We build automatic loading cells for machine tools and want a small six-axis arm made to our own specification.
It will stand in or beside the machine, where coolant and oil mist reach it all day.

1. Carry 4 kg, gripper included. Reach 649 mm from the waist axis to the wrist centre.
2. Take load moments of 6.66 N m on the fourth and fifth axes and 3.9 N m on the sixth.
3. Travel and speed, from foot to flange: ±240° at 420°/s; ±120° at 336°/s; 0 to 164° at 250°/s; ±200° at 540°/s; ±120° at 623°/s; ±360° at 720°/s.
4. Return to a taught point within ±0.02 mm.
5. Sealed to IP67.
6. Bolt to our pedestals with four M8 screws on a 160 mm square. Tool face to ISO 9409-1-31.5-4-M5.
7. Weigh under 50 kg, so that two people can handle it with a simple hoist.
8. Run from our separate 200 V drive cabinet. Its two cables are 15 mm thick; the power plug is 45 mm across, the signal plug 35 mm.
9. Bring two 6 mm air lines at 5 bar, eight inputs and eight outputs to within 150 mm of the wrist's bending axis. No hose or cable may hang outside the arm before that point.
10. Any one motor's lead must be replaceable without renewing the others.
11. We need 800 a year, at a works cost of about €9,000 each without the cabinet. The maker is a machine shop with an assembly hall. No single tool may cost over €25,000, and arms are assembled by hand.

# The design

**What the load asks of each joint**

I start with the arm stretched out level. The reach splits into a 310 mm upper arm and a forearm whose wrist centre lies 335 mm ahead of the elbow and 50 mm off its axis: 310 + √(335² + 50²) = 648.7 mm. The flange stands 85 mm further out. The load alone asks 4 × 9.81 × 0.734 = 28.8 N m of the shoulder. With the arm's own weight I estimate 87 N m, to be confirmed by weighing the first arm.

The 6.66 N m limit means that a 4 kg load may have its centre 170 mm from the wrist axis, or 85 mm beyond the flange. That adds 3.3 N m, so the shoulder's worst holding case is about 90 N m. The elbow's is about 35 N m.

For ±0.02 mm I want reducers without backlash and joints that don't tilt. Strain wave units with crossed roller bearings give both for the first four axes, in one bought part per joint. Planetary units would cost less, but their play is multiplied by 649 mm at the shoulder.

**Where the motors go**

The cables must run inside, so the waist and forearm roll joints need open centres. I put their motors to one side and drive hollow reducers by toothed belts. The waist motor, 400 W and 1.3 N m, stands shaft down 97.5 mm from the axis. With equal pulleys and 80:1, at just under 70 % efficiency, it gives 1.3 × 80 × 0.69 = about 72 N m.

The shoulder has two lobes with the arm between them. A 400 W motor with brake and encoder is 120 mm long. A lobe is only 47 mm deep, so the motor can't lie in one. It lies on the shoulder axis inside the arm's drum, and its tail passes through a hollow trunnion into the right lobe. It drives a 100:1 unit directly, for about 90 N m continuous and 157 N m peak. The next motor up would give more margin, but also more weight and cost. Whether it is needed stays open (point 1).

The elbow motor could also sit on its axis, but there it would block the cables on their way to the roll joint. I lay a 150 W motor across the upper arm and use a belt with 23 and 33 teeth before a 100:1 unit: 0.48 × 143 × 0.7 = 48 N m. The upper arm is cranked by 16°, to make room for the forearm to fold to 164°.

The roll joint gets 100 W through 22 and 28 teeth and 50:1, for 12 N m. The last two motors lie side by side across the forearm. A flange motor in the wrist would put 84 mm of motor and its lead beyond the bending axis. Instead a belt, a cross shaft on that axis and a pair of mitre gears bring the drive in, so no lead enters the wrist. The price is that bending the wrist by 50° turns the flange by 1°, which the controller must take out.

**Castings, and what the tool limit decides**

Base, shoulder, upper arm, elbow, forearm and wrist are hollow shapes with bosses inside. Pressure die casting would suit them, but I expect each die to exceed €25,000, and 800 a year is little to spread six dies over. They are sand cast in A356 and milled where something fits or seals. Iron would be stiffer. But the pedestal wall alone, about π × 182 × 8 × 190 mm³ before its windows, would go from 2.3 to 6.2 kg, and the 50 kg limit can't bear that on six castings.

Sand castings vary, so I don't let them set running gaps. The inner faces of lobes, cheeks and fork are milled, which gives 2 mm a side at the shoulder and 1.5 mm at the wrist.

Between elbow and forearm I put a separate roll housing, 76 mm of 6063 extrusion. Its section is constant, and the roll reducer is fitted into it on the bench. The forearm then hangs on six M4 screws on a 58 mm circle. At the elbow's peak of 82 N m the worst one sees 4 × 82 / (6 × 0.058) = 940 N, and each of the twelve M3 on the reducer's 40 mm circle 680 N. Class 8.8 screws are tightened to about 3.9 and 2.2 kN, so both joints hold.

The covers are moulded in PBT-GF30, in moulds that open straight. One lobe cover and one cheek cover each fit both sides, so ten covers need eight moulds. One motor plate serves three axes. These choices serve the cost aim too.

**Keeping coolant out**

The first five joints get rotary seals with two lips. These run on nickel-plated iron or steel, or on a hard-anodised hub at the roll joint. The sixth has none and relies on its bought reducer to keep liquid out. Bolted flanges have O-rings. Solid rubber under the moulded covers would bow them between screws, so these sit on 3 mm closed-cell sponge squeezed to 2 mm. The stiff steel plates in base and shoulder take solid nitrile. A membrane breather in the base lets the arm cool without sucking liquid past a lip.

**Cables through six joints**

The harness twists in a tube through the waist. In the right lobe it lies flat in a spiral of about 1.5 turns, which opens and closes between a liner and a drum on the motor. It then goes through the elbow trunnion and the roll joint. There the packed bundle is about 13.5 mm across, in a steel tube of 17 mm bore.

A ready-made harness would be quicker to fit, but one broken lead would condemn it all. So each lead is separate, with a plug at its motor and crimp contacts at the base, and is drawn through alone. Saddles and ties keep the twisting away from the plugs. The gripper's air and signals end in a block screwed to the forearm, 100 mm behind the wrist axis.

The cabinet's plugs pass a 78 × 48 mm window in the connector box one after the other. A split frame then closes round the cables.

**Building it by hand**

The order runs from the foot up. Reducer, pulley and motor sets are made up on the bench and bolted in. On the large lobe and cheek flanges one screw stands 6° off its spacing, so they fit one way only. Belts are tightened by sliding the motor plates 2 mm either way. Leads are pulled after the mechanics are complete; then come the covers, and last the split frame. For service, the connector panel comes out by 100 mm on a loop of cable. The leads pass inside the waist and roll belts, so changing either belt means drawing them first.

**Check against the brief**

1. Reach: met, 648.7 mm. Payload: not shown, as the 87 N m against 90 N m continuous with the load at the flange is an estimate. With its centre 85 mm further out the shoulder has no margin for lifting slowly while stretched out. Holding still takes only 90 / 100 = 0.9 N m of the motor's 1.3, as the reducer's friction then doesn't work against it. Moves draw on the peak torque. The motor's effective torque over the buyer's cycle must be worked out with weighed links; above 1.3 N m the shoulder needs the next motor up. To be tested for heating, and for the life of the reducer, which is rated at 67 N m at 2,000 rpm.
2. Moments: met for torque. The fourth axis has 12 N m against 6.66. The fifth has 9 against about 7.2 with the wrist's own weight, and the sixth 4.8 against 3.9. The fifth's reducer is rated at 7 N m at 2,000 rpm, so its life under that load is to be worked out and tested.
3. Speed: at 6,000 rpm the axes reach 450, 360, 251, 566, 720 and 744°/s, so the motors allow each figure. With equal pulleys the sixth would have nothing spare and could fall short by 623 / 50 = 12°/s while the fifth turns. So its motor pulley has 31 teeth to the cross shaft's 30: 720 × 31 / 30 − 12 = 732°/s, which leaves 4.8 N m against 3.9 and adds a pulley size. Speeds under load are to be tested, and so is the reducers' life at such input speeds. The joints have the travel asked, but the links' clearance at its ends is to be checked in the model, and the harness's life tested. Software ends the travels; only the elbow has a hard stop, at its straight end. If the software fails, the arm can swing on into someone beside it, and stops at the ends of 480° and 240° would come too late. So before an arm runs, its cell must have a guard that the arm can't touch even with its gripper and workpiece, and whose door opens the stop circuit.
4. Repeatability: to be tested. The mitre gears may have 0.16 mm of play at 10 mm radius, or 0.3 mrad after the reducer. That is 5 µm at the tool's bolt circle but 32 µm at 100 mm off axis. So the cross shaft's gear stands on a 0.2 mm shim, which is changed for a thicker one until 0.08 mm of play is left at most, or 16 µm there. Another 0.2 mm takes up 2 × 0.2 × tan 20° × sin 45° = 0.1 mm. The price is a fitting step on each arm.
5. IP67: to be tested, first at the tool flange, which has no added shaft seal: unless the reducer's maker vouches for IP67, it needs one. Some screw threads run through to the outside and rely on thread locker as their seal; any that leak need sealing screws.
6. Foot and tool face: met, with 9 mm holes for M8 on a 160 mm square, and four M5 on a 31.5 mm circle round a 20 mm recess.
7. Mass: met by estimate. Base 9.3, shoulder 8.9, upper arm 11.2, elbow 4.5, forearm 3.9, wrist 1.4 and harness with grease 2 make 41 kg of the 50. The shoulder has four M6 threads for carrying brackets, which aren't in the model yet.
8. Supply: met, with 200 V motors and contacts for 10 A against 8 A at peak. Cables: met, as the frame grips 15 to 16 mm. Plugs: to be tested. The larger one passes the window with 3 mm to spare, but must then move 5.5 mm sideways to reach its socket, with 40 mm of depth between socket and box wall. The buyer must give its length; if that forbids the move, the window and its frame must be widened.
9. Gripper supplies: met, with ports 112 mm from the axis and 19 poles for 16 signals and their supply. The M5 fittings narrow the air's way to 2.5 mm; the buyer must say if that is enough.
10. Single leads: laid separately, but drawing one through a full bundle isn't shown and is to be tested.
11. Cost: not costed, nor are the hours to build 800 a year by hand, and the moulds are still to be quoted against the tool limit. Sand castings, shared covers and plates, and bought reducers serve it.

design.py (build123d, millimetres) builds the pieces and their assembly, and ends with product, the parts list, where each made piece names the folder of its shop programs. Its other words: bodies: what moves as one, the first standing still; joins: how the copies of a body hold; joints: a tree, each at 0 in the pose drawn; couples: gears, screws, belts and cables; cables: drawn only; order: each copy with the way it comes from, and how far; show: about six seconds of the product at work; stands: false if it is held, hung or bolted down; mounted: what a wall, door or bench holds; yearly: how many are made in a year; spec: the ratings, loads, sizes and flows of such a product; drives: what moves each axis; tools: tool points with their payload. Part 1 of 5:

FILE: design.py
"""Six-axis articulated arm: 4 kg payload, 649 mm reach, sealed against oil mist.

Each link is drawn with x forward, y to the robot's left and z up, and is then placed by its joint angles.
"""
import functools
import math
from typing import NamedTuple

from build123d import *


# ---------------------------------------------------------------- axes
J2_HEIGHT = 350
UPPER_ARM = 310
ELBOW_OFFSET = 50
FOREARM = 335
WRIST = 85
POSE = {"J1": -25, "J2": -16, "J3": 106, "J4": 0, "J5": 40, "J6": 0}
TRAVEL = {"J1": (-240, 240), "J2": (-120, 120), "J3": (0, 164), "J4": (-200, 200), "J5": (-120, 120), "J6": (-360, 360)}
ORIGIN_POSE = {"J2": -90, "J3": 0, "J4": -20}  # where a pin enters their origin holes; J1 and J5 at 0

# ---------------------------------------------------------------- shop standards
FINE_PITCH = {10: 1, 12: 1.5, 14: 1}  # of the gripper's socket, the breather and the air unions
PITCH = {3: 0.5, 4: 0.7, 5: 0.8, 6: 1, 8: 1.25, **FINE_PITCH}
CLEARANCE = {3: 3.4, 4: 4.5, 5: 5.5, 6: 6.6, 8: 9}
COUNTERBORE = {3: 6, 4: 8, 5: 10, 6: 11}
HEAD = {3: 5.5, 4: 7, 5: 8.5, 6: 10, 8: 13}  # ISO 4762
HEX_KEY = {3: 2.5, 4: 3, 5: 4, 6: 5, 8: 6}
WASHER = {4: (4.3, 9, 0.8), 5: (5.3, 9, 1), 6: (6.4, 12, 1.6)}  # ISO 7089; M5 ISO 7092
LEAD_IN = 0.5
FIT, WIDE_FIT = 0.04, 0.12  # come off a pilot's diameter; off one over 100
TIGHT = 0.03  # goes onto a key or plug that is pushed in
SEATED = 0.02  # a bearing's interference in its bore (N7)
SLIDING, FLOAT = 0.02, 0.5  # an idle bearing's inner ring: its play on the trunnion (g6), and its way to the trunnion's shoulder
CLOCKING = 6  # degrees by which one screw of a flange stands off its circle's spacing, so that the flange goes on one way only
ORIGIN_PIN = 4
STOCK, PARTING_STOCK = 2, 3.5  # left on castings for machining; on a drafted face, at the parting
DRAFT = 1.1
PRINT = 22  # length of a core print
REGISTER = 2  # depth to which a reducer's output enters its link
GASKET, SQUEEZED = 1.5, 1.2  # solid nitrile, under the steel plates
SPONGE, SPONGE_SQUEEZED, GASKET_WIDTH, GASKET_EAR = 3, 2, 3.5, 7  # closed-cell nitrile sponge, under the moulded covers: 0.2 N for each mm of rim
COVER_WALL, COVER_LIP, COVER_BOSS, COVER_RIB = 2.5, 1.2, 6.4, 3
COVER_STOP, EAR_REACH, STIFFENER = 7, 8.5, 1.5  # the collar on which a cover's screw is tightened, and its greatest way to the rim; a rib under the face
COVER_BLEND = COVER_WALL / 2  # radius of the inside corners of the deep, grooved covers
RIM = 5.5  # wall of a cast pan under a cover
COVER_SEAT, GROOVE_SEAT = 7, 5  # of a cover's screw heads, over its rim
STUD = 6  # of a standoff
LID, LID_LAND = 3, 2.5  # sheet of the bottom and roof plates, and the metal on which they seat round their gaskets
CORD, GLAND_WIDE, GLAND_DEEP = 1.5, 2, 1.15  # O-rings: squeezed 23 %, in a groove that they fill to 77 %
MOTOR_PLATE, WAIST_PLATE = 4, 5
SLOT_TRAVEL = 2  # each way, to tighten a belt


# ---------------------------------------------------------------- bought units
class Hollow(NamedTuple):
    """A closed strain wave unit with a hollow input shaft and a crossed roller output bearing. Its flange seats on z = 0, the output looks up."""
    flange: float
    thick: float
    pcd: float
    screw: int
    body: float
    depth: float
    face: float
    tail: float
    bore: float
    shaft: float
    output: float
    output_pcd: float
    output_holes: int
    output_screw: int
    input: float
    input_pcd: float


SIZE_25 = Hollow(115, 9, 102, 4, 90, 27.5, 21, 33.5, 29, 35, 76, 57, 12, 4, 42, 35.5)
SIZE_20 = Hollow(95, 8, 84, 3, 74, 25.5, 19, 31.5, 21, 26, 62, 46, 8, 4, 34, 27.5)
SIZE_17 = Hollow(84, 7, 74, 3, 64, 28.5, 20, 35.5, 19, 24, 54, 40, 12, 3, 32, 25.5)
FLANGE_HOLES, INPUT_HOLES = 12, 6
WRIST_UNIT_BODY = 48  # both size 14 units
J5_UNIT_FLANGE, J5_UNIT_THICK, J5_UNIT_PCD, J5_UNIT_OUTPUT, J5_OUTPUT_PCD = 64, 4.5, 56, 36, 23
J6_UNIT_RING, J6_UNIT_FLATS, J6_UNIT_THICK, J6_UNIT_PCD, J6_UNIT_NECK, J6_UNIT_OUTPUT, J6_UNIT_PILOT = 66, 58, 6, 57, 24, 42, 12
J6_SCREW_ANGLES = (48, 76, 104, 132, 228, 256, 284, 312)


class Servo(NamedTuple):
    """An AC servo motor with brake and absolute encoder. Its flange seats on z = 0, the shaft looks up."""
    side: float
    corners: float
    flange: float
    pcd: float
    screw: int
    angles: tuple
    pilot: float
    shaft: float
    reach: float
    case: float
    brake: float
    encoder: float


SERVO_400 = Servo(60, 81, 6, 70, 5, (45, 135, 225, 315), 50, 14, 30, 68, 32, 20)
SERVO_100 = Servo(40, 54, 5, 46, 4, (45, 225), 30, 8, 17, 52, 28, 16)
SERVO_150, SERVO_50 = SERVO_100._replace(case=66), SERVO_100._replace(case=40)
PILOT_HIGH = 2.5
SHAFT_COLLAR, END_THREAD, ENCODER_CAP, SHIELD_PCD = (17, 3), (5, 12), 36, 44  # of the 400 W motor: diameter and level; thread and depth; diameter; two M3 threads in its brake's shield
PLUG, PLUG_NOSE, PLUG_AT = (11, 16, 7), (7, 10, 3), 8  # wide, long, high; behind the stator
AIR_GAP = 0.45  # round what turns inside a bought unit


class Key(NamedTuple):
    """DIN 6885 A: its shaft, its side and length, the level at which it starts, and how far it and the hub's keyway stand over the shaft."""
    shaft: float
    side: float
    long: float
    start: float
    proud: float
    way: float

    @property
    def top(self):
        return self.shaft / 2 + self.proud


LARGE_KEY, SMALL_KEY, GEAR_KEY = Key(SERVO_400.shaft, 5, 20, 6, 2, 2.3), Key(SERVO_100.shaft, 3, 10, 5.5, 1.2, 1.4), Key(6, 2, 8, 11.5, 0.8, 1)  # a servo's 8 mm shaft comes with a 3 mm key
KEYS = {key.shaft: key for key in (LARGE_KEY, SMALL_KEY, GEAR_KEY)}


class Profile(NamedTuple):
    """A round-tooth belt and the grooves of its pulleys, whose round floors run out in flared flanks and rounded tips."""
    pitch: float
    width: float
    back: float
    land: float
    tooth: tuple
    groove: float
    deep: float
    tip: float
    face: float
    rim: float


HTD_5M = Profile(5, 9, 1.17, 0.57, ((0.58, 1.94), (1.3, 1.3), (1.6, 0)), 3.2, 2.2, 0.5, 10.3, 1.1)
HTD_3M = Profile(3, 6, 0.8, 0.38, ((0.35, 1.15), (0.8, 0.75), (1, 0)), 2, 1.3, 0.3, 7.5, 1)
GROOVE_FLARE = 6  # degrees, of each flank


class Belt(NamedTuple):
    profile: Profile
    teeth: int
    driven: int
    driver: int


J1_BELT = Belt(HTD_5M, 71, 32, 32)
J3_BELT = Belt(HTD_5M, 75, 33, 23)
J4_BELT = Belt(HTD_5M, 44, 28, 22)
J5_BELT = Belt(HTD_3M, 128, 30, 30)
J6_BELT = Belt(HTD_3M, 98, 30, 31)  # makes up for what J5's turning takes from J6's speed


def centres(belt):
    """The distance between the pulleys at which the belt is tight."""
    free = belt.profile.pitch * (belt.teeth - (belt.driven + belt.driver) / 2) / 4
    step = belt.profile.pitch * (belt.driven - belt.driver) / (2 * math.pi)
    return free + math.sqrt(free ** 2 - step ** 2 / 2)


MITRE_MODULE, MITRE_TEETH, MITRE_FACE, MITRE_BORE, MITRE_HUB, MITRE_BACK, MITRE_SCREW_AT = 1, 20, 4, GEAR_KEY.shaft, 16, 20, 16
GEAR_SHIM = (MITRE_BORE + FIT, 12, 0.2)  # bore, outside, thickness; behind the cross shaft's gear, where a thicker one takes up the mesh's play
J2_BEARING, J3_BEARING, J5_BEARING, CROSS_BEARING = (100, 116, 8), (60, 78, 10), (30, 42, 7), (8, 16, 5)  # bore, outside, width
J1_SEAL, J2_SEAL, J3_SEAL, J4_SEAL, J5_SEAL = (130, 150, 8), (115, 128, 6), (95, 105, 4), (70, 86, 7), (48, 58, 4)
J2_IDLE_SEAL, J3_IDLE_SEAL, J5_IDLE_SEAL = (104, 116, 5), (65, 78, 4), (32, 42, 4)  # in front of the bearings, in the same bores


class Gland(NamedTuple):
    """An O-ring's groove: in a face, about this diameter, or in the wall of a bore of this diameter. out is the way to the open side."""
    d: float
    level: float
    out: Vector
    in_bore: bool = False
    at: tuple = (0, 0, 0)


SADDLE_THICK, SADDLE_WIDE = 1.5, 10
CUSHION, CUSHION_SQUEEZED = 3, 2.5  # rubber strip, wrapped round the harness under a saddle


class Saddle(NamedTuple):
    """A strap that clamps the harness in its cushion: the packed bundle's width, height and corners, the screws, and its middle on what it is closed against."""
    bundle: tuple
    screw: int
    at: tuple
    lean: float = 0  # of the harness, from upright
    reach: float = 8  # from a leg to its screw
    toe: float = 5  # beyond the screw

    @property
    def span(self):
        return self.bundle[0] + 2 * CUSHION_SQUEEZED

    @property
    def high(self):
        return self.bundle[1] + 2 * CUSHION_SQUEEZED


class Socket(NamedTuple):
    """A round socket with a square flange: its place across the panel, its shell, its flange and the square of its screws."""
    u: float
    shell: float
    flange: float
    screws: float


# ---------------------------------------------------------------- base
FOOT_HALF, FOOT_PAD, FOOT_PAD_FROM, FOOT_THICK, FOOT_CORNER = 100, 102, 54, 16, 20
FOOT_BOLTS = 160  # square, for M8
SOLE_FROM, SOLE_HIGH, FOOT_PIN = 63, 3, (-56, 92)  # the foot stands on its four corners; a 4 mm hole beside the left rear bolt
SCOOP_R, SCOOP_TOP = 13, 72  # in the rear block's sides, over the rear bolts
PEDESTAL_R, PEDESTAL_TOP, PLINTH_R, PLINTH_TOP = 95, 189.5, 99, 31
BASE_WALL = 8
DECK_UNDER, J1_SEAT = 68, 82
FLOOR_TOP, FLOOR_HOLE, FLOOR_RECESS, FLOOR_RECESS_DEEP, FLOOR_PCD = 19, 142, 172, 7.5, 156  # the plate's screw heads stay 1.1 over the foot
SIDE_FACE, SIDE_HALF, SIDE_LOW, SIDE_HIGH, SIDE_DEEP, SIDE_ROUND = -88, 45, 17, 181, 45, 17.5
SIDE_WINDOW = (32, 23, 176)  # half width, sill, head
SIDE_SCREW_LEVELS = (30, 85, 168)
GUSSET_THICK, GUSSET_TOP = 6, 46
REAR_FACE, REAR_HALF, REAR_TOP = -108, 70, 187
REAR_WINDOW = (44, 36, 160)
BOX_LOW, BOX_HIGH, BOX_DEEP, BOX_SHOULDER, BOX_CHIN = 14, 182, 64, 131, 24
BOX_SCREW_LEVELS = (29, 92, 169)
BLADE_THICK, BLADE_SPAN, BLADE_OFF, BLADE_DEEP = 1.6, (59, 65.5), 7.5, (57, 17)  # in the box's corners: from and to across, from the end screws, at foot and head
GROOVE_IN = 6.5  # from a cover's side to the screws in its grooves
STOP_THREADS, STOP_SPOT, STOP_SUNK = ((-92, 52), (-92, -52)), 16, 2  # take the bracket that narrows J1's range; as shipped, a screw closes each
AIR_INLETS, AIR_SPOT, AIR_SEAT = ((-86, 120), (-86, 146)), 22, 2.5 - REAR_HALF  # on the rear block's right side, under all that turns
AIR_TUBE, UNION = 6, (14, 17, 11, 20)  # a bulkhead union's thread, its width across flats, and its length outside and inside its seat
BREATHER_AT, BREATHER = (-86, 94), (12, 17, 7, 10)  # under the air inlets, and sized likewise
WAIST_PIN = (-86, 0)
PANEL_THICK, PANEL_HALF, PANEL_LOW, PANEL_HIGH = 3, 55, 28, 168
SOCKET_LEVEL, SOCKET_APART = 62, 44
SIGNAL_SOCKET, POWER_SOCKET = Socket(-SOCKET_APART / 2, 28, 36, 29), Socket(SOCKET_APART / 2, 38, 44.5, 36.5)  # CN2, and CN1 in shell size 23
CONTACT_PITCH, CONTACT_CAVITY = 4.8, (3, 10)  # CN1's 37 contacts, each in a cavity of its own: diameter, depth
BOARD_SIZE, BOARD_SCREWS, BOARD_LEVEL, BOARD_THICK, BOARD_POST = (80, 56), (72, 48), 122, 1.6, 8
ENCODER_HEADERS, SIGNAL_HEADER, BATTERY_HEADER = [(u, v) for v in (14, 0) for u in (-24, 0, 24)], (0, -16), (27, -16)
PACK_SIZE, PACK_SCREWS, PACK_LEVEL, PACK_LEAD = (56, 50, 17), 66, 124, (-12, 88)
LEAD_GROMMET, ENTRY_GROMMET = (8, 5), (24, 15)  # hole, bore
ENTRY_WINDOW, ENTRY_FRAME, ENTRY_THICK, ENTRY_SCREW = (39, 24), (52, 33), 12, (46, 27)  # half sizes; the window passes plugs to 47 across
INSERT, INSERT_BOSS = (5, 6), (10, 9.5)  # heat-set, M4: diameter, length
J1_MOTOR_FACE, J1_BELT_LEVEL, J1_PLATE_SCREW = 54, 42, (14, -55)
DECK_EDGE, EARTH_SCREW, EARTH_SPOT = -66, (36, 73.5), 14  # in line with the rear window
TIE_POST, TIE_POST_D, TIE_LEVEL = (-56, 23), 14, 35  # hangs from the deck

# ---------------------------------------------------------------- shoulder
SHOULDER_UNDER, SHOULDER_FLOOR, SHELF, RIDGE_R = 190.5, 202, 255, 52
ROOF_LEVEL, ROOF_SLOPE, ROOF_HOLE, ROOF_HALF, ROOF_SCREW = 240, 25, 68, 49, 41  # on the waist axis
SHOULDER_WALL = 8
LOBE_R, LOBE_LOW, LOBE_LOW_R, LOBE_IN, LOBE_RIM, LOBE_COVER = 80, 260, 50, 57, 104, 6
LOBE_SEAT, LOBE_SEAT_D, LOBE_PCD, LOBE_LIP = 70, 149, 138, 2.5
LOBE_FACED = 2 * LOBE_R + 6  # the lobes' inner faces are machined over this diameter
LOBE_PADS = (17.9, 66.6, -79)  # half spacing of the screws; levels above the shoulder axis
LOBE_PAD_R, LOBE_PAD_HIGH, LOBE_BOSS = 6, 1.8, 11
LIFT_PAD = (64, 70, 96, 250, 292)  # front, from y, to y, from z, to z
LIFT_THREADS, LIFT_BOSS = ((76.5, 278), (89.5, 278)), (12, 49.5)  # M6, for the carrying brackets: y and z; diameter and x of the boss inside
LOBE_LUG, LOBE_LUG_D, LOBE_LUG_FACE = (74, 298), 15, 67
SHOULDER_PIN = (-LOBE_LUG[0], LOBE_LUG[1])  # in a like lug behind the right lobe
DOG_THREADS = ((-80, 20), (-80, -20))  # on the roof's slope, for the dog that meets J1's range bracket
BAND = (21, 11)  # the harness, laid flat for its spiral in the right lobe
LOBE_SADDLE, SADDLE_PAD = Saddle((*BAND[::-1], 2), 4, (20, -77, 252), 32), (23, 6)  # half sizes of its pad
DRUM_SIZE, DRUM_WALL, DRUM_FOOT = (56, 22), 2, 4  # round the J2 motor's encoder: diameter and length
SLIDE_THICK, LINER_WIDE, LINER_ROUND, LINER_FROM = 0.5, 20, 40, -25  # what lines the spiral's room; the level of the strip's ends
J1_HUB_TUBE, J1_HUB_BORE, J1_HUB_WEB, J1_HUB_FLANGE, J1_HUB_PILOT, J1_HUB_PCD = 82, 66, 8, 12, 74, 100
J1_TUBE, TUBE_FLANGE = (27, 24, 37, 49, 36), 2  # outside, bore, collar, flange, level of its far end
LOBE_EARTH, LOBE_EARTH_SPOT = (-36, 276), 25
HAT_WEB, HAT_FLANGE, HAT_BORE = 8, 9, 118
J2_SEAT, J2_MOTOR_FACE, J2_MOTOR_WALL = 66, 22, 10

# ---------------------------------------------------------------- upper arm, drawn with its cheeks upright
CRANK = 16
ELBOW_X, ELBOW_Z = -UPPER_ARM * math.sin(math.radians(CRANK)), UPPER_ARM * math.cos(math.radians(CRANK))
J3_MOTOR_Z = ELBOW_Z - centres(J3_BELT)
ARM_PROFILE = [(5, -14, 62), (58, -24, 17), (ELBOW_X + 3, J3_MOTOR_Z - 1, 35), (-99, 165, 28), (-38, 20, 60)]  # belly, nose, dome, nape, back
ARM_HALF, ARM_CROWN, ARM_EDGE = 54, 3, 4
ARM_WALL = 7
DISC_R, DISC_FACE, DISC_EDGE, CONE_R, CONE_FOOT = 79, 55, 50, 46, 31
BELLY_RIB = (57, -50, 8)
ARM_MARK = (-26, 82)  # a dimple in the left side, over the lobe
CHEEK_R, CHEEK_LOW_R, CHEEK_IN, CHEEK_COVER = 60, 44, 57, 12
CHEEK_RIM = {1: 82, -1: 74}  # left, right
CHEEK_SEAT = {1: 65, -1: 64}
CHEEK_SEAT_D, CHEEK_PCD = 111, 103
CHEEK_FACED = 146  # the cheeks' inner faces are machined over this diameter, which takes in the elbow's collars
CHEEK_TOP_SCREWS = ((49, 0), (0, 49), (-49, 0))
CHEEK_LOW_SCREWS = ((41, -68), (0, -152), (-41, -68))
CHEEK_LUG = ((-50, -13), (-77, -13), (-77, -17), (-53, -54), (-50, -54))
CHEEK_LUG_FACES = (61, 78)
ELBOW_PIN = (-61, -19)  # in that lug
CHEEK_FLOOR = {1: 67, -1: 65}
J3_STOP, J3_STOP_R, J3_STOP_SEAT, J3_OVERRUN = 6, 62.5, 64, 3  # a screw through each cheek, whose tip the elbow's collar meets so many degrees past straight
CHEEK_SADDLE = Saddle((19, BAND[1], 3), 3, (ELBOW_X, -CHEEK_FLOOR[-1], J3_MOTOR_Z + 31))
J3_SEAT, J3_MOTOR_FACE, J3_BELT_LEVEL, J3_RING_TOP = 51, 72, 83, 72
MOTOR_WINDOW, PLATE_SCREW = 23, 29  # half width of the way in for a small motor; half spacing of its plate's screws

# ---------------------------------------------------------------- elbow and roll housing
SECTION_HALF, SECTION_CROWN, SECTION_EDGE = 50, 7, 4  # the rounded square of elbow and forearm
DRUM_R, DRUM_HALF, COLLAR_R, COLLAR_ANGLES = 58, 55, 69, (36, 112)
ELBOW_FRONT, ELBOW_REAR, ELBOW_WALL = 58, -58, 6
ELBOW_PROFILE = [(30, -30, -30), (90, 20, 20), (90, 80, 20), (0, -10, 110), (-64, 52, 25), (-56, -12, 20)]
NAME_PAD = (-46, -20, 22, 1.2)  # from x, to x, half width, height
ELBOW_WINDOW = [(20, -15.5, 4.5), (30, 12, 10), (31, 55, 9), (-31, 55, 9), (-30, 12, 10), (-20, -15.5, 4.5)]
CAP_SCREWS, CAP_CORNER = ((41.5, -17.5), (41.5, 66)), 8
CAP_DEEP, CAP_CROWN = 18, 90  # the cap stays off the upper arm's dome as far as J3's stop
J3_WALL, J3_RECESS = 7, (97, 39)
J4_SEAT, J4_MOTOR_FACE, J4_BELT_LEVEL, J4_PULLEY_HOLE = 88, 26, 37.25, 48
J4_PLATE_SCREWS = ((-31, 29), (-31, 52))
ROLL_SEAM, ROLL_GAP = 134, 1
ROLL_SCREW, ROLL_GRIP, ROLL_DOWEL, ROLL_VOID = (38, 32), 28, (45, 18), 60
ROLL_DOWEL_DEEP, ROLL_DOWEL_SLIP = 6, 0.5  # in the roll housing; the second dowel's way to each end of its slot
ORIGIN_BLOCK = (70, 86, 14, 34, -14, 4)  # x, y and z from and to
BLOCK_SCREW, ROLL_PIN = (78, 19.5), (29.5, -52)  # x and y; y and z from the roll axis
J4_HUB_BORE, J4_HUB_WEB, J4_HUB_PCD, J4_HUB_RELIEF = 47, 7, 58, 1.5
J4_TUBE, COLLAR_FLANGE = (18, 17, 21, 34, 32), 4  # sized as the waist tube
TUBE_PRESS = 0.08  # the roll tube's interference in its collar
TUBE_BUSH = (21, 1.5, 4)  # outside, lip, grip

# ---------------------------------------------------------------- forearm, about its roll axis
FOREARM_REAR, FOREARM_WEB, FORK_HALF = ROLL_SEAM + ROLL_GAP, 264, 34
FORK_STOCK, FORK_CORNER = 3, 10.5  # the fork's flanks are milled
FOREARM_ROOM = (145, 257, 38)  # from x, to x, half height
FOREARM_SEAT = 40
SIDE_COVER_REAR, SIDE_COVER_HIGH, NOSE_R, RIGHT_NOSE_R, RIGHT_TAPER_FROM = 147, 11, SECTION_HALF - SECTION_CROWN, 28, 270
FOREARM_SCREWS = {1: ((155, 35), (155, -35), (273, 35), (273, -35), (372, 0)), -1: ((155, 35), (155, -35), (270, 35), (270, -35), (312, 25.5), (312, -25.5))}
FOREARM_PAD = (236, 32, 11, 1.5)  # x, z, diameter, height
EDGE_BOSSES, EDGE_BOSS = {1: (257,), -1: (155, 257)}, (42.5, 11, 46.5)  # x on top and underneath; y, diameter, level
FORK_MARK = (FOREARM, 40)  # a small hole in the left fork's top
TOP_SEAT, TOP_HALF, TOP_HIGH, TOP_SCREWS, TOP_WINDOW = 46, 37.5, 4.5, ((154, 31), (255, 31)), (163, 251, 25)
HOOD = (222, 24, 5)  # from x, half width, rise
WEB_CAP = (50, 6)
LEDGE_LEVEL, LEDGE_UNDER, LEDGE_SCREW, LEDGE_POCKET = 39.5, 33, 28.5, (10, 32.5)  # beside the top window, for the roll saddle and the port block; half sizes
ROLL_SADDLE = Saddle((23, 6, 2.5), 3, (183, 0, LEDGE_LEVEL + SADDLE_THICK), reach=13, toe=3.5)
PORT_X, PORT_NECK, PORT_RIM, PORT_EAR = 235, (10, 19), 4, 3.5  # the gripper's ports, sunk in the hood: half sizes of their face, the gasket's seat round it
PORT_UNDER, PORT_TOP, PORT_AIR, PORT_CHANNEL = 31, 51, (12, 37), (12, 41)  # y and z of an air inlet; width and roof of the way for the gripper's lead
FITTING, HAND_SOCKET, PORT_PLUG = (5, 10, 15, 4), (10, 13, 3.5, 10), (5, 8, 2, 4)  # thread, width, length outside and inside its seat
WRIST_PIN, PIN_PLUG = (-39, 0), (7, 1.5, 5)  # from the wrist centre; head, its height, stem of the plug that closes the fork's hole
WRIST_BELT_LEVEL, WRIST_PULLEY_FOOT = 51.25, 45

# ---------------------------------------------------------------- wrist, about the wrist centre
WRIST_R, WRIST_HALF, WRIST_FACE, WRIST_BLOCK = 46, 32.5, 46, 36
J5_OUTPUT, J5_WALL, WRIST_ROOM, WRIST_THROAT, WRIST_WALL = 18, 6.5, 38, 26, 6
GREASE_PLUG_X, JIG_HOLE = 37, (39, -29)
GEAR_CASE_BORE, GEAR_NOTCH = 32, 24
J6_FOOT, J6_SEAT, J6_OUTPUT, J6_SCREW = 6, 72, 76, (26, 29)
SLEEVE_FLANGE, SLEEVE_PILOT, SLEEVE_PCD = 48, J5_IDLE_SEAL[0], 40
SLEEVE_END = WRIST_HALF - J5_IDLE_SEAL[2] - FLOAT - J5_BEARING[2]
DOWEL, WRIST_DOWEL = (4, 10), (3, 8)
TOOL_D, TOOL_PCD, TOOL_RECESS, TOOL_RECESS_DEEP, TOOL_PIN = 40, 31.5, 20, 6, 5  # ISO 9409-1-31.5-4-M5

# ---------------------------------------------------------------- shapes that many pieces share

ADD, CUT, KEEP = Mode.ADD, Mode.SUBTRACT, Mode.INTERSECT
X, Y, Z = Vector(1, 0, 0), Vector(0, 1, 0), Vector(0, 0, 1)
ORIGIN = Vector(0, 0, 0)


def polar(r, angle):
    return r * math.cos(math.radians(angle)), r * math.sin(math.radians(angle))


def circle_of(pcd, count, start=0, about=(0, 0)):
    return [(about[0] + u, about[1] + v) for u, v in (polar(pcd / 2, start + 360 * k / count) for k in range(count))]


def clocked(pcd, count, start):
    """A bolt circle whose first screw stands a little off."""
    return [polar(pcd / 2, start + CLOCKING), *circle_of(pcd, count, start)[1:]]


def seen_from(side, spots):
    """The link's x and z of spots that are given as the piece on that side has them."""
    return [(-side * u, v) for u, v in spots]


def both(*spots):
    """The spots and their mirror images in the first coordinate."""
    return [(side * u, v) for u, v in spots for side in (1, -1)]


def over_and_under(*spots):
    return [(u, side * v) for u, v in spots for side in (1, -1)]


def on_x(x, spots):
    return [Vector(x, y, z) for y, z in spots]


def on_y(y, spots):
    return [Vector(x, y, z) for x, z in spots]


def on_z(z, spots):
    return [Vector(x, y, z) for x, y in spots]


def across(way, level):
    """The sketch plane square to X (y, z), Y (x, z) or Z (x, y) at that level."""
    return Plane.YZ.offset(level) if way == X else Plane.XZ.offset(-level) if way == Y else Plane.XY.offset(level)


def facing(way, at=ORIGIN):
    """The place of a piece whose z looks that way; where it looks sideways, its y is up."""
    return Plane(at, x_dir=X if abs(way.Z) == 1 else Z.cross(way), z_dir=way).location


def rounded(u0, u1, v0, v1, r):
    """The four corner discs of a rectangle."""
    return [(u1 - r, v0 + r, r), (u1 - r, v1 - r, r), (u0 + r, v1 - r, r), (u0 + r, v0 + r, r)]


def outline(discs, inset=0):
    """The face inside a band laid anticlockwise round discs (u, v, radius); a negative radius is a hollow."""
    discs = [(Vector(u, v), r - inset if r < 0 else max(r - inset, 0.5)) for u, v, r in discs]
    if len(discs) == 1:
        return Face(Wire.make_circle(discs[0][1], Plane(discs[0][0])))
    runs = []
    for (p, r), (q, s) in zip(discs, discs[1:] + discs[:1]):
        out = (q - p).normalized().rotate(Axis.Z, -math.degrees(math.acos((r - s) / (q - p).length)))
        runs.append((p + out * r, q + out * s))
    return Face(Wire([edge for (a, b), (c, _) in zip(runs, runs[1:] + runs[:1]) for edge in (Edge.make_line(a, b), Edge.make_tangent_arc(b, b - a, c))]))


def prism(way, discs, start, end, inset=0, draft=0):
    """That outline extruded along an axis; with draft it narrows toward its end."""
    face = across(way, start) * outline(discs, inset)
    if not draft:
        return Solid.extrude(face, way * (end - start))
    face = face if face.normal_at().dot(way) * (end - start) > 0 else -face
    return Solid.extrude_taper(face, way * (end - start), draft)


def two_way(way, discs, low, high, draft=DRAFT):
    """That outline, drafted both ways from the parting plane."""
    return prism(way, discs, 0, high, draft=draft) + prism(way, discs, 0, low, draft=draft)


def stock_between(way, low, high, pull):
    """The room between two faces that will be machined, with their stock, which is drafted from the parting plane."""
    reach, other, low, high = 500, way.cross(pull), low - PARTING_STOCK, high + PARTING_STOCK
    fall = reach * math.tan(math.radians(DRAFT))
    corners = [(low, 0), (low + fall, -reach), (high - fall, -reach), (high, 0), (high - fall, reach), (low + fall, reach)]
    return Solid.extrude(Face(Wire.make_polygon([way * u + pull * v - other * reach for u, v in corners])), other * 2 * reach)


def wedge(way, corners, start, end):
    return Solid.extrude(across(way, start) * Face(Wire.make_polygon(corners)), way * (end - start))


def block(x0, x1, y0, y1, z0, z1):
    return Solid.make_box(abs(x1 - x0), abs(y1 - y0), abs(z1 - z0), Plane((min(x0, x1), min(y0, y1), min(z0, z1))))


def spun(profile, way=Z, at=ORIGIN):
    """A profile of (radius, level) turned about an axis."""
    profile = [p for k, p in enumerate(profile) if p != profile[k - 1]]
    solid = Solid.revolve(Face(Wire.make_polygon([(r, 0, z) for r, z in profile])), 360, Axis.Z)
    return solid.moved(Plane(at, z_dir=way).location)


def rod(d, start, end, way=Z, at=ORIGIN):
    return Solid.make_cylinder(d / 2, abs(end - start), Plane(Vector(at) + way * min(start, end), z_dir=way))


def seat(d, mouth, floor, way=Z, at=ORIGIN, lead=LEAD_IN):
    """A bore from its mouth to its floor, with a lead-in chamfer."""
    inward = math.copysign(lead, floor - mouth)
    return spun([(0, mouth - inward), (d / 2 + lead, mouth - inward), (d / 2 + lead, mouth), (d / 2, mouth + inward), (d / 2, floor), (0, floor)], way, at)


def crowned(discs, half, crown, edge=0, inset=0):
    """An outline in x and z, lofted to both sides of y = 0: it falls in by crown toward its flat sides, whose edges are rounded."""
    solid = Solid.make_loft([(across(Y, y) * outline(discs, inset + fall)).outer_wire() for y, fall in ((-half, crown), (0, 0), (half, crown))])
    return solid.fillet(edge, [e for side in solid.faces().filter_by(Plane.XZ) for e in side.edges()]) if edge else solid


def end_edges(solid, way):
    return solid.faces().sort_by(Axis(ORIGIN, way))[-1].edges()


class Holes(NamedTuple):
    """Like holes: their mouths, the way out of them, and a counterbore if they have one."""
    at: list
    out: Vector
    d: float
    depth: float
    kind: str = "plain"  # plain, tapped or reamed
    through: bool = True
    head: float = 0
    sunk: float = 0


def tapped(at, out, m, depth, through=False, head=0, sunk=0):
    return Holes(at, out, m, depth, "tapped", through, head, sunk)


def clearance(at, out, m, depth, sunk=0):
    return Holes(at, out, CLEARANCE[m], depth, head=COUNTERBORE[m] if sunk else 0, sunk=sunk)


def reamed(at, out, d, depth, through=False, head=0, sunk=0):
    return Holes(at, out, d, depth, "reamed", through, head, sunk)


def drilled(*rows):
    """The rooms of these holes; blind threads and reamed holes have the drill's run-out under them."""
    rooms = []
    for row in rows:
        r, low = row.d / 2, -row.depth - (0.5 if row.through else 0)
        profile = [(0, 0.5), (r, 0.5), (r, low), (0, low)]
        if row.sunk:
            profile[1:2] = [(row.head / 2, 0.5), (row.head / 2, -row.sunk), (r, -row.sunk)]
        if not row.through and row.kind != "plain":
            core, run_out = (r - PITCH[row.d] / 2, 2 * PITCH[row.d]) if row.kind == "tapped" else (r - 0.1, 1)
            profile[-1:] = [(core, low), (core, low - run_out), (0, low - run_out)]
        room = spun(profile)
        rooms += [room.moved(Plane(p, z_dir=row.out).location) for p in row.at]
    return rooms


def gland_place(gland):
    """The middle of a groove's O-ring."""
    along = Vector(*map(abs, gland.out))
    return Plane(Vector(gland.at) + along * gland.level - gland.out * (0 if gland.in_bore else GLAND_DEEP / 2), z_dir=gland.out).location


def gland_room(gland):
    if gland.in_bore:
        return rod(gland.d + 2 * GLAND_DEEP, -GLAND_WIDE / 2, GLAND_WIDE / 2).moved(gland_place(gland))
    return (rod(gland.d + GLAND_WIDE, -GLAND_DEEP / 2, GLAND_DEEP) - rod(gland.d - GLAND_WIDE, -GLAND_DEEP, 2 * GLAND_DEEP)).moved(gland_place(gland))


def saddle_screws(saddle):
    return both((saddle.span / 2 + SADDLE_THICK + saddle.reach, 0))


def leaning(saddle):
    return Pos(saddle.at) * Rot(0, saddle.lean, 0)


def saddle_threads(saddle, depth):
    return tapped([Vector(saddle.at) + p.rotate(Axis.Y, saddle.lean) for p in on_y(0, saddle_screws(saddle))], -Y, saddle.screw, depth)


class Turned(NamedTuple):
    """A lathe piece along z: the level of its foot, then its outside and its bore as steps of (diameter, level at which it ends)."""
    foot: float
    outside: list
    bore: list = ()
    lead: float = LEAD_IN


def contour(piece, inside):
    """One side of a lathe piece as (radius, level), with a chamfer on each corner that stands out."""
    steps, sign = (piece.bore, -1) if inside else (piece.outside, 1)
    points, start = [], piece.foot
    for k, (d, end) in enumerate(steps):
        for level, way, neighbour in ((start, 1, k - 1), (end, -1, k + 1)):
            rise = sign * (d - steps[neighbour][0]) / 2 if 0 <= neighbour < len(steps) else piece.lead * 2
            lead = min(piece.lead, rise / 2) if d else 0
            points += [(d / 2 - sign * lead, level), (d / 2, level + way * lead)][::way] if lead > 0 else [(d / 2, level)]
        start = end
    return points


def turned(piece):
    bore = contour(piece, True) or [(0, piece.foot), (0, piece.outside[-1][1])]
    return spun(contour(piece, False) + bore[::-1])


def lathe_piece(piece, holes=()):
    with BuildPart() as part:
        add(turned(piece))
        if holes:
            add(drilled(*holes), mode=CUT)
    return part.part


class Cover(NamedTuple):
    """A moulded pan with its rim on z = 0. shell(inset) gives its outer body, or the one that lies so far inside it."""
    discs: list
    shell: object
    screws: list
    seat: float
    pads: object = list
    windows: object = list
    grooved: bool = False
    ribs: object = list
    bosses: tuple = ()  # under its face, for inserts
    blades: object = list  # of the mould's core, in corners that would be too thick
    sealed: bool = False  # its screws stand inside the gasket and seal under their heads


def pan(discs, high, edge, draft=2):
    def shell(inset):
        body = prism(Z, discs, 0, high - inset, inset, draft)
        return body.fillet(max(edge - inset, 0.8), end_edges(body, Z))
    return shell


def ears(cover, r, reach):
    """The bands from each screw that stands outside the gasket to the sides of the rim within reach."""
    spots = [] if cover.sealed else [Vector(spot) for spot in cover.screws]
    return [[(p.X, p.Y, r) for p in (spot, edge.closest_points(spot)[0])] for spot in spots for edge in outline(cover.discs).edges() if edge.distance_to(spot) < reach]


def gasket_face(cover):
    """The gasket inside a cover's lip. It passes inside the collars of the screws, unless these seal themselves."""
    def inside(inset, r, reach):
        return (outline(cover.discs, inset) - [outline(band) for band in ears(cover, r, reach)]).faces().sort_by(SortBy.AREA)[-1]

    return (inside(COVER_LIP + 0.1, COVER_STOP / 2, EAR_REACH) - inside(COVER_LIP + 0.1 + GASKET_WIDTH, GASKET_EAR, 2 * GASKET_EAR + 1)).face()


def stiffeners(discs, lines, root, tip):
    """Ribs under a cover's face, each from (u, v) to (u, v); they run on to the wall, but keep clear of the gasket and the casting's rim."""
    room = prism(Z, discs, SPONGE_SQUEEZED, root + 0.5, COVER_WALL - 0.3) + prism(Z, discs, tip, SPONGE_SQUEEZED, RIM + 0.5)
    return [prism(Z, [(*end, STIFFENER / 2) for end in line], root + 0.5, tip, draft=DRAFT / 2) & room for line in lines]


def cover_outside(cover):
    """What the mould's cavity forms: the skin with its pads, screw pockets and windows."""
    with BuildPart() as skin:
        add(cover.shell(0))
        for pad in cover.pads():
            add(pad)
        top, r = skin.part.bounding_box().max.Z + 1, COUNTERBORE[4] / 2
        for u, v in cover.screws:
            if cover.seat < top - 1.5:
                pocket = [(u, v, r), (u + math.copysign(2 * GROOVE_IN, u), v, r)] if cover.grooved else [(u, v, r)]
                add(prism(Z, pocket, top, cover.seat, -(top - cover.seat) * math.tan(math.radians(DRAFT)), DRAFT), mode=CUT)
            add(rod(CLEARANCE[4], -1, top, at=(u, v)), mode=CUT)
        for window in cover.windows():
            add(window, mode=CUT)
    return skin.part


def cover_room(cover):
    """What the mould's core forms: the room inside, less its bosses, with the step for the gasket."""
    blend = COVER_BLEND * cover.grooved
    with BuildPart() as room:
        add(cover.shell(COVER_WALL + blend))
        top = room.part.bounding_box().max.Z + blend + 1
        taper = top * math.tan(math.radians(DRAFT))
        for u, v in cover.screws:
            edge = outline(cover.discs).outer_wire().closest_points(Vector(u, v))[0]
            floor = cover.seat - COVER_WALL if cover.seat == COVER_SEAT else -1
            if cover.sealed:
                add(prism(Z, [(u, v, COVER_BOSS)], top, floor, -taper, DRAFT), mode=CUT)
            if cover.sealed and floor > 0:  # a slimmer stem under the pocket, tied to the wall by a rib
                add(prism(Z, [(u, v, CLEARANCE[4] / 2 + COVER_WALL)], top, -1, -taper, DRAFT), mode=CUT)
                add(prism(Z, [(u, v, COVER_RIB / 2), (edge.X, edge.Y, COVER_RIB / 2)], top, -1, -taper, DRAFT), mode=CUT)
        for band in ears(cover, COVER_BOSS + blend, EAR_REACH):  # each presses the gasket round a collar
            add(prism(Z, band, top, -1, -taper, DRAFT), mode=CUT)
        if blend:  # grown out to the wall, the room has every corner rounded
            offset(amount=blend, kind=Kind.ARC)
            split(bisect_by=Plane.XY)
        for blade in cover.blades():
            add(blade)
        for spot in cover.bosses:
            add(prism(Z, [(*spot, INSERT_BOSS[0] / 2)], top, top + COVER_WALL - 1 - INSERT_BOSS[1], -0.2, DRAFT), mode=CUT)
            fillet(room.edges(Select.LAST).sort_by(Axis.Z)[-1], blend / 2)
        extrude(outline(cover.discs, COVER_LIP), amount=SPONGE_SQUEEZED, dir=Z)
        add([rod(COVER_STOP, 0, top, at=spot) for spot in cover.screws], mode=CUT)
    return room.part


def moulded(cover):
    with BuildPart() as part:
        add(cover_outside(cover))
        add(cover_room(cover), mode=CUT)
        for rib in cover.ribs():
            add(rib)
    return part.part


def sheet(face, thick):
    with BuildPart() as part:
        extrude(face, amount=thick, dir=Z)
    return part.part


def pierced(discs, *holes):
    """An outline less round holes (u, v, radius) and other outlines."""
    return (outline(discs) - [outline(hole if isinstance(hole, list) else [hole]) for hole in holes]).face()


def slot(u, v, m, along):
    """The room for a screw on which a motor plate slides."""
    return [(u + side * SLOT_TRAVEL * along.X, v + side * SLOT_TRAVEL * along.Y, CLEARANCE[m] / 2) for side in (1, -1)]


# ---------------------------------------------------------------- base: sand casting, parted on y = 0

J1_MOTOR_Y = -centres(J1_BELT)
SIDE_OUTLINE = rounded(-SIDE_HALF, SIDE_HALF, SIDE_LOW, SIDE_HIGH, 7)
SIDE_SCREWS = both(*((SIDE_HALF - GROOVE_IN, z) for z in SIDE_SCREW_LEVELS))
BOX_OUTLINE = rounded(-REAR_HALF, REAR_HALF, BOX_LOW, BOX_HIGH, 7)
BOX_SCREWS = both(*((REAR_HALF - GROOVE_IN, z) for z in BOX_SCREW_LEVELS))
PANEL_SCREWS = both((PANEL_HALF - 5, PANEL_LOW + 16), (PANEL_HALF - 5, PANEL_HIGH - 16))
FLOOR_SCREWS = circle_of(FLOOR_PCD, 8, 22.5)
J1_PAD = (-30, 30, -63, -47)  # under the deck, for the motor plate
FOOT_RELIEF = [(FOOT_HALF + 6, -FOOT_PAD_FROM + 6, 6), (FOOT_HALF + 6, FOOT_PAD_FROM - 6, 6)]
GASKET_RECESS = FLOOR_RECESS - 2 * LID_LAND
BASE_HOLES = [
    clearance(on_z(0, both((FOOT_BOLTS / 2, FOOT_BOLTS / 2), (FOOT_BOLTS / 2, -FOOT_BOLTS / 2))), -Z, 8, FOOT_THICK),
    tapped(on_z(FLOOR_RECESS_DEEP, FLOOR_SCREWS), -Z, 4, 7),
    tapped(on_z(J1_MOTOR_FACE, both(J1_PLATE_SCREW)), -Z, 6, 12),
    tapped(on_z(J1_SEAT, circle_of(SIZE_25.pcd, FLANGE_HOLES)), Z, 4, 9),
    tapped(on_y(-REAR_HALF, AIR_INLETS), -Y, UNION[0], BASE_WALL + 3, True, AIR_SPOT, REAR_HALF + AIR_SEAT),
    tapped(on_y(SIDE_FACE, SIDE_SCREWS), -Y, 4, 8.5),
    tapped(on_x(REAR_FACE, BOX_SCREWS), -X, 4, 8.5),
    tapped(on_x(REAR_FACE, PANEL_SCREWS), -X, 4, BASE_WALL, True),
    tapped(on_x(DECK_EDGE, both(EARTH_SCREW)), -X, 5, STOCK + 9, False, EARTH_SPOT, STOCK),
    tapped(on_z(TIE_LEVEL - STOCK, [TIE_POST]), -Z, 4, STOCK + 7.5, False, TIE_POST_D + 2, STOCK),
    tapped(on_z(REAR_TOP, STOP_THREADS), Z, 8, 11, True, STOP_SPOT, STOP_SUNK),
    reamed(on_z(PEDESTAL_TOP, [WAIST_PIN]), Z, ORIGIN_PIN, 6),
    tapped(on_y(-REAR_HALF, [BREATHER_AT]), -Y, BREATHER[0], BASE_WALL + 3, True, AIR_SPOT, REAR_HALF + AIR_SEAT),
    Holes(on_z(SOLE_HIGH, [FOOT_PIN]), -Z, 4, FOOT_THICK - SOLE_HIGH),
]


@functools.cache
def base_outside():
    corner, fall = FOOT_PAD + STOCK - FOOT_CORNER, 1.8
    foot = [(corner, -corner, FOOT_CORNER), (corner + 1.5, 0, FOOT_CORNER), (corner, corner, FOOT_CORNER),
            (4 - corner, corner, FOOT_CORNER), (2.5 - corner, 0, FOOT_CORNER), (4 - corner, -corner, FOOT_CORNER)]
    with BuildPart() as base:
        add(prism(Z, foot, -10, 2 * FOOT_THICK))
        add(wedge(X, [(-110, -10), (110, -10), (110, FOOT_THICK - fall), (0, FOOT_THICK), (-110, FOOT_THICK - fall)], -120, 120), mode=KEEP)
        with BuildSketch(Plane.XZ) as wall:  # the pedestal on its plinth
            Polygon((0, 5), (PLINTH_R + 4.5, 5), (PLINTH_R + 4.5, FOOT_THICK - 2.5), (PLINTH_R, FOOT_THICK + 1), (PLINTH_R, PLINTH_TOP), (PEDESTAL_R, PLINTH_TOP + 2),
                    (PEDESTAL_R, PEDESTAL_TOP + 10), (0, PEDESTAL_TOP + 10), align=None)
            fillet(wall.vertices().filter_by(lambda v: abs(v.X - PLINTH_R) < 0.01), 3)
        revolve(axis=Axis.Z)
        rear = two_way(Y, rounded(REAR_FACE - 20, -20, -20, REAR_TOP, 6), -REAR_HALF, REAR_HALF)
        scoops = [spun([(0, -30), (SCOOP_R, -30), (SCOOP_R, SCOOP_TOP), (0, SCOOP_TOP + 3 * SCOOP_R)], at=spot) for spot in over_and_under((-FOOT_BOLTS / 2, FOOT_BOLTS / 2))]
        add((rear.fillet(4, [*end_edges(rear, Y), *end_edges(rear, -Y)]) & stock_between(X, REAR_FACE, 0, Y)) - scoops)
        add(prism(Y, rounded(-SIDE_HALF - 3, SIDE_HALF + 3, 6, SIDE_HIGH + 3, 9), -60, SIDE_FACE - STOCK, draft=DRAFT))
        for side in (1, -1):
            add(wedge(X, [(-70, 8), (-FOOT_PAD + 1, 8), (-FOOT_PAD + 1, FOOT_THICK + 2), (SIDE_FACE + 3, GUSSET_TOP), (-70, GUSSET_TOP + 2)], side * (SIDE_HALF + 1.5), side * (SIDE_HALF + 1.5 + GUSSET_THICK)))
        add(stock_between(Z, 0, PEDESTAL_TOP, Y), mode=KEEP)
    return base.part


@functools.cache
def base_room():
    inner, bore, throat = PEDESTAL_R - BASE_WALL, SIZE_25.body / 2 - STOCK, J1_SEAL[1] / 2 - 4
    under_rim = PEDESTAL_TOP - J1_SEAL[2] - 4.5
    with BuildPart() as room:
        with BuildSketch(Plane.XZ) as section:
            Polygon((0, -PRINT), (FLOOR_HOLE / 2, -PRINT), (FLOOR_HOLE / 2, FLOOR_TOP), (inner, FLOOR_TOP), (inner, DECK_UNDER), (bore, DECK_UNDER), (bore, J1_SEAT + STOCK),
                    (SIZE_25.flange / 2, J1_SEAT + STOCK), (SIZE_25.flange / 2 + 4, J1_SEAT - 3), (inner, J1_SEAT - 3), (inner, under_rim), (throat, under_rim),
                    (throat, PEDESTAL_TOP + PRINT), (0, PEDESTAL_TOP + PRINT), align=None)
            fillet(section.vertices().filter_by(lambda v: abs(v.X - inner) < 0.01), 4)
        revolve(axis=Axis.Z)
        add(block(*J1_PAD, J1_MOTOR_FACE - STOCK, DECK_UNDER + 1), mode=CUT)
        add(rod(TIE_POST_D, TIE_LEVEL - STOCK, DECK_UNDER + 1, at=TIE_POST), mode=CUT)
        for x, z in SIDE_SCREWS:
            add(rod(12, SIDE_FACE, SIDE_FACE + 13, Y, (x, 0, z)), mode=CUT)
        add(prism(Y, rounded(-SIDE_WINDOW[0], SIDE_WINDOW[0], *SIDE_WINDOW[1:], 2), J1_PAD[2] - 1, -FOOT_PAD - PRINT))
        add(prism(X, rounded(BASE_WALL + 3 - REAR_HALF, REAR_HALF - BASE_WALL - 3, FLOOR_TOP + 5, REAR_TOP - 11, 5), DECK_EDGE, REAR_FACE + BASE_WALL))
        add(prism(X, rounded(-REAR_WINDOW[0], REAR_WINDOW[0], *REAR_WINDOW[1:], 6), REAR_FACE + 2 * BASE_WALL, REAR_FACE - PRINT))
    return room.part


def quarter_turned(discs, turns):
    for _ in range(turns % 4):
        discs = [(-v, u, r) for u, v, r in discs]
    return discs

def make_base():
    with BuildPart() as base:
        add(base_outside())
        add(base_room(), mode=CUT)
        add(block(REAR_FACE, FOOT_PAD, -FOOT_PAD, FOOT_PAD, 0, PEDESTAL_TOP), mode=KEEP)  # the machined faces and locating edges
        for turns in (0, 1, -1):
            add(prism(Z, quarter_turned(FOOT_RELIEF, turns), -1, FOOT_THICK + 5), mode=CUT)
        add([block(-u, u, -v, v, -1, SOLE_HIGH) for u, v in ((SOLE_FROM, 2 * FOOT_PAD), (2 * FOOT_PAD, SOLE_FROM))], mode=CUT)
        add([rod(FLOOR_RECESS, -1, FLOOR_RECESS_DEEP - SQUEEZED), rod(GASKET_RECESS, -1, FLOOR_RECESS_DEEP)], mode=CUT)
        add(block(*J1_PAD, J1_MOTOR_FACE - STOCK, J1_MOTOR_FACE), mode=CUT)
        add(rod(SIZE_25.flange + 8, J1_SEAT, J1_SEAT + 2 * STOCK), mode=CUT)
        add(seat(SIZE_25.body, J1_SEAT, DECK_UNDER - 1), mode=CUT)
        add(seat(J1_SEAL[1], PEDESTAL_TOP, PEDESTAL_TOP - J1_SEAL[2]), mode=CUT)
        add(prism(Y, SIDE_OUTLINE, SIDE_FACE, -FOOT_PAD - 5, -0.5), mode=CUT)
        add(drilled(*BASE_HOLES), mode=CUT)
    return base.part


# ---------------------------------------------------------------- shoulder: sand casting, parted on x = 0

LOBE = [(0, J2_HEIGHT, LOBE_R), (0, LOBE_LOW, LOBE_LOW_R)]
J2_AXIS = Vector(0, 0, J2_HEIGHT)
ROOF = Plane((0, 0, ROOF_LEVEL), x_dir=X.rotate(Axis.Y, -ROOF_SLOPE), z_dir=Z.rotate(Axis.Y, -ROOF_SLOPE))
ROOF_OUTLINE = rounded(-ROOF_HALF, ROOF_HALF, -ROOF_HALF, ROOF_HALF, 8)
ROOF_RECESS = [(u, v, r - LID_LAND) for u, v, r in ROOF_OUTLINE]
ROOF_SCREWS = both((ROOF_SCREW, ROOF_SCREW), (ROOF_SCREW, -ROOF_SCREW))
LOBE_TOP_SCREWS, LOBE_LOW_SCREWS = both((LOBE_PADS[0], LOBE_PADS[1])), both((LOBE_PADS[0], LOBE_PADS[2]))
LOBE_BOLTS = {1: clocked(LOBE_PCD, 12, 0), -1: clocked(LOBE_PCD, 6, 0)}
SHOULDER_HOLES = [
    tapped(on_z(SHOULDER_UNDER, circle_of(J1_HUB_PCD, 8, 22.5)), -Z, 6, SHOULDER_FLOOR - SHOULDER_UNDER, True),
    *(tapped([J2_AXIS + p for p in on_y(side * LOBE_SEAT, seen_from(side, LOBE_BOLTS[side]))], Y * side, 4, 8.5) for side in (1, -1)),
    *(tapped([J2_AXIS + p for p in on_y(side * LOBE_RIM, LOBE_LOW_SCREWS)], Y * side, 4, 8.5) for side in (1, -1)),
    tapped(on_y(LOBE_LUG_FACE + STOCK, [LOBE_LUG]), Y, 5, LOBE_LUG_FACE + STOCK - LOBE_IN, True, COUNTERBORE[5], STOCK),
    tapped([ROOF.from_local_coords((*spot, -SQUEEZED)) for spot in ROOF_SCREWS], ROOF.z_dir, 4, 7),
    saddle_threads(LOBE_SADDLE, 8),
    tapped(on_y(-LOBE_SEAT - STOCK, [LOBE_EARTH]), -Y, 5, 10, False, LOBE_EARTH_SPOT, 1),
    tapped([ROOF.from_local_coords(spot) for spot in DOG_THREADS], ROOF.z_dir, 6, 10, False, COUNTERBORE[6], 2),
    reamed(on_z(SHOULDER_UNDER, [WAIST_PIN]), -Z, ORIGIN_PIN, 10, True),
    reamed(on_y(-LOBE_LUG_FACE - STOCK, [SHOULDER_PIN]), -Y, ORIGIN_PIN, LOBE_LUG_FACE + STOCK - LOBE_IN, True),
    tapped(on_x(LIFT_PAD[0], both(*LIFT_THREADS)), X, 6, 8),
]
WAIST_GLAND, TRUNNION_GLAND = Gland(118, SHOULDER_UNDER, -Z), Gland(J2_SEAL[1], 6 - LOBE_SEAT, -Y, True, J2_AXIS)


def over_roof(lift, half):
    """What lies above the sloping roof between the lobes."""
    return block(-200, 200, -half, half, lift, 300).moved(ROOF.location)


@functools.cache
def shoulder_outside():
    with BuildPart() as shoulder:
        with BuildSketch(Plane.XZ) as wall:
            ridge = ROOF_LEVEL + RIDGE_R * math.tan(math.radians(ROOF_SLOPE))
            Polygon((0, SHOULDER_UNDER - 10), (PEDESTAL_R, SHOULDER_UNDER - 10), (PEDESTAL_R, SHELF), (RIDGE_R, ridge), (0, ridge + 4), align=None)
            fillet(wall.vertices().filter_by(lambda v: abs(v.Y - SHELF) < 0.01), 4)
        revolve(axis=Axis.Z)
        for side in (1, -1):
            lobe = prism(Y, LOBE, side * LOBE_IN, side * (LOBE_RIM + 10))
            add(lobe)
            front, inner, outer, low, high = LIFT_PAD
            add(prism(X, rounded(*sorted((side * inner, side * outer)), low, high, 2), 30, front, -0.6, DRAFT))
            x, z = LOBE_LUG
            add(prism(Y, [(side * x, z, LOBE_LUG_D / 2), (side * (x - 14), z + 2, LOBE_LUG_D / 2 + 3)], side * LOBE_IN, side * (LOBE_LUG_FACE + STOCK)))
        add(over_roof(-1, LOBE_IN), mode=CUT)
        add([rod(2 * LOBE_R - 1, side * (LOBE_IN - STOCK), side * (LOBE_IN + 1), Y, J2_AXIS) for side in (1, -1)])  # stock on the faces that the arm's discs run past
        add(prism(Z, ROOF_OUTLINE, -3, STOCK, -1).moved(ROOF.location))
        add(rod(2 * LOBE_R + 3, LOBE_IN + 4, LOBE_RIM - 8, Y, J2_AXIS) & block(-10, 20, 0, 200, J2_HEIGHT, 500))  # the origin mark's pad
        add(stock_between(Y, -LOBE_RIM, LOBE_RIM, X), mode=KEEP)
        add(stock_between(Z, SHOULDER_UNDER, 500, X), mode=KEEP)
    return shoulder.part


@functools.cache
def shoulder_room():
    with BuildPart() as room:
        add(spun([(0, SHOULDER_FLOOR), (PEDESTAL_R - SHOULDER_WALL, SHOULDER_FLOOR), (PEDESTAL_R - SHOULDER_WALL, SHELF - 7), (RIDGE_R, SHELF + 1), (0, SHELF + 1)]))
        add(over_roof(-SHOULDER_WALL, LOBE_IN + SHOULDER_WALL), mode=CUT)
        add([rod(11, -SHOULDER_WALL - 5, 0, at=spot).moved(ROOF.location) for spot in ROOF_SCREWS], mode=CUT)
        add(rod(J1_HUB_PILOT - 2 * STOCK, SHOULDER_UNDER - PRINT, SHOULDER_FLOOR + 1))
        add(rod(ROOF_HOLE, SHOULDER_FLOOR + 1, SHELF + PRINT))
        for side in (1, -1):
            bosses = [rod(LOBE_BOSS, side * LOBE_IN, side * (LOBE_RIM + STOCK), Y, J2_AXIS + p) for p in on_y(0, LOBE_LOW_SCREWS)]
            bosses += [prism(X, [(side * LOBE_IN, LIFT_THREADS[0][1], LIFT_BOSS[0] / 2), (side * LIFT_THREADS[1][0], LIFT_THREADS[1][1], LIFT_BOSS[0] / 2)], LIFT_BOSS[1], LIFT_PAD[0])]
            add(prism(Y, LOBE, side * (LOBE_SEAT + STOCK), side * (LOBE_RIM + PRINT), RIM - 0.5) - bosses)
            add(rod(J2_SEAL[1] - 8, side * (LOBE_IN - STOCK), side * (LOBE_SEAT + 2 * STOCK), Y, J2_AXIS))
        add(prism(Y, rounded(-18, 22, SHOULDER_FLOOR + 14, SHELF - 9, 13), -LOBE_IN - 7, -LOBE_SEAT - 2 * STOCK))  # the harness's way into the right lobe
        wide, high = SADDLE_PAD
        add(leaning(LOBE_SADDLE) * prism(Y, rounded(-wide, wide, -high, high, 3), 0, -LOBE_IN - SHOULDER_WALL / 2 - LOBE_SADDLE.at[1]), mode=CUT)
    return room.part


def make_shoulder():
    with BuildPart() as shoulder:
        add(shoulder_outside())
        add(shoulder_room(), mode=CUT)
        add(block(-200, 200, -LOBE_RIM, LOBE_RIM, SHOULDER_UNDER, 500), mode=KEEP)
        add(rod(LOBE_FACED, -LOBE_IN, LOBE_IN, Y, J2_AXIS), mode=CUT)
        add(seat(J1_HUB_PILOT, SHOULDER_UNDER, SHOULDER_FLOOR + 0.5), mode=CUT)
        add(prism(Z, ROOF_OUTLINE, 0, 2 * STOCK, -3).moved(ROOF.location), mode=CUT)
        add(prism(Z, ROOF_RECESS, -SQUEEZED, 1).moved(ROOF.location), mode=CUT)
        for side in (1, -1):
            add(rod(LOBE_SEAT_D, side * LOBE_SEAT, side * (LOBE_RIM + 1), Y, J2_AXIS), mode=CUT)
            add(seat(J2_SEAL[1], side * LOBE_SEAT, side * (LOBE_IN + LOBE_LIP), Y, J2_AXIS), mode=CUT)
        add([gland_room(WAIST_GLAND), gland_room(TRUNNION_GLAND)], mode=CUT)
        add(drilled(*SHOULDER_HOLES), mode=CUT)
    return shoulder.part


# ---------------------------------------------------------------- upper arm: sand casting, parted on y = 0

J3_AXIS, J3_MOTOR_AXIS = Vector(ELBOW_X, 0, ELBOW_Z), Vector(ELBOW_X, 0, J3_MOTOR_Z)
CHEEK = [(0, 0, CHEEK_R), (0, J3_MOTOR_Z - ELBOW_Z, CHEEK_LOW_R)]
CHEEK_BOLTS = {1: clocked(CHEEK_PCD, 8, 22.5), -1: clocked(CHEEK_PCD, 4, 45)}
ARM_PIN = (Vector(SHOULDER_PIN[0], -ARM_HALF, SHOULDER_PIN[1]) - J2_AXIS).rotate(Axis.Y, -ORIGIN_POSE["J2"] - CRANK)
SMALL_PLATE = [(4, -PLATE_SCREW, 7), (16, -16, 7), (16, 16, 7), (4, PLATE_SCREW, 7), (-4, PLATE_SCREW, 7), (-16, 16, 7), (-16, -16, 7), (-4, -PLATE_SCREW, 7)]
PLATE_POCKET = [(u + math.copysign(SLOT_TRAVEL, u), v, r + 0.5) for u, v, r in SMALL_PLATE]
J2_MOTOR_SCREWS = [polar(SERVO_400.pcd / 2, a) for a in SERVO_400.angles]
J2_MOTOR_SPOT = SERVO_400.corners + 5
J3_STOP_AT = polar(J3_STOP_R, COLLAR_ANGLES[1] + 90 + CRANK - TRAVEL["J3"][0] + J3_OVERRUN + math.degrees(math.asin(J3_STOP / 2 / J3_STOP_R)))
J3_STOP_THREADS = {side: tapped([J3_AXIS + p for p in on_y(side * rim, [J3_STOP_AT])], Y * side, J3_STOP, rim - CHEEK_IN, True, COUNTERBORE[J3_STOP], rim - J3_STOP_SEAT)
                   for side, rim in CHEEK_RIM.items()}
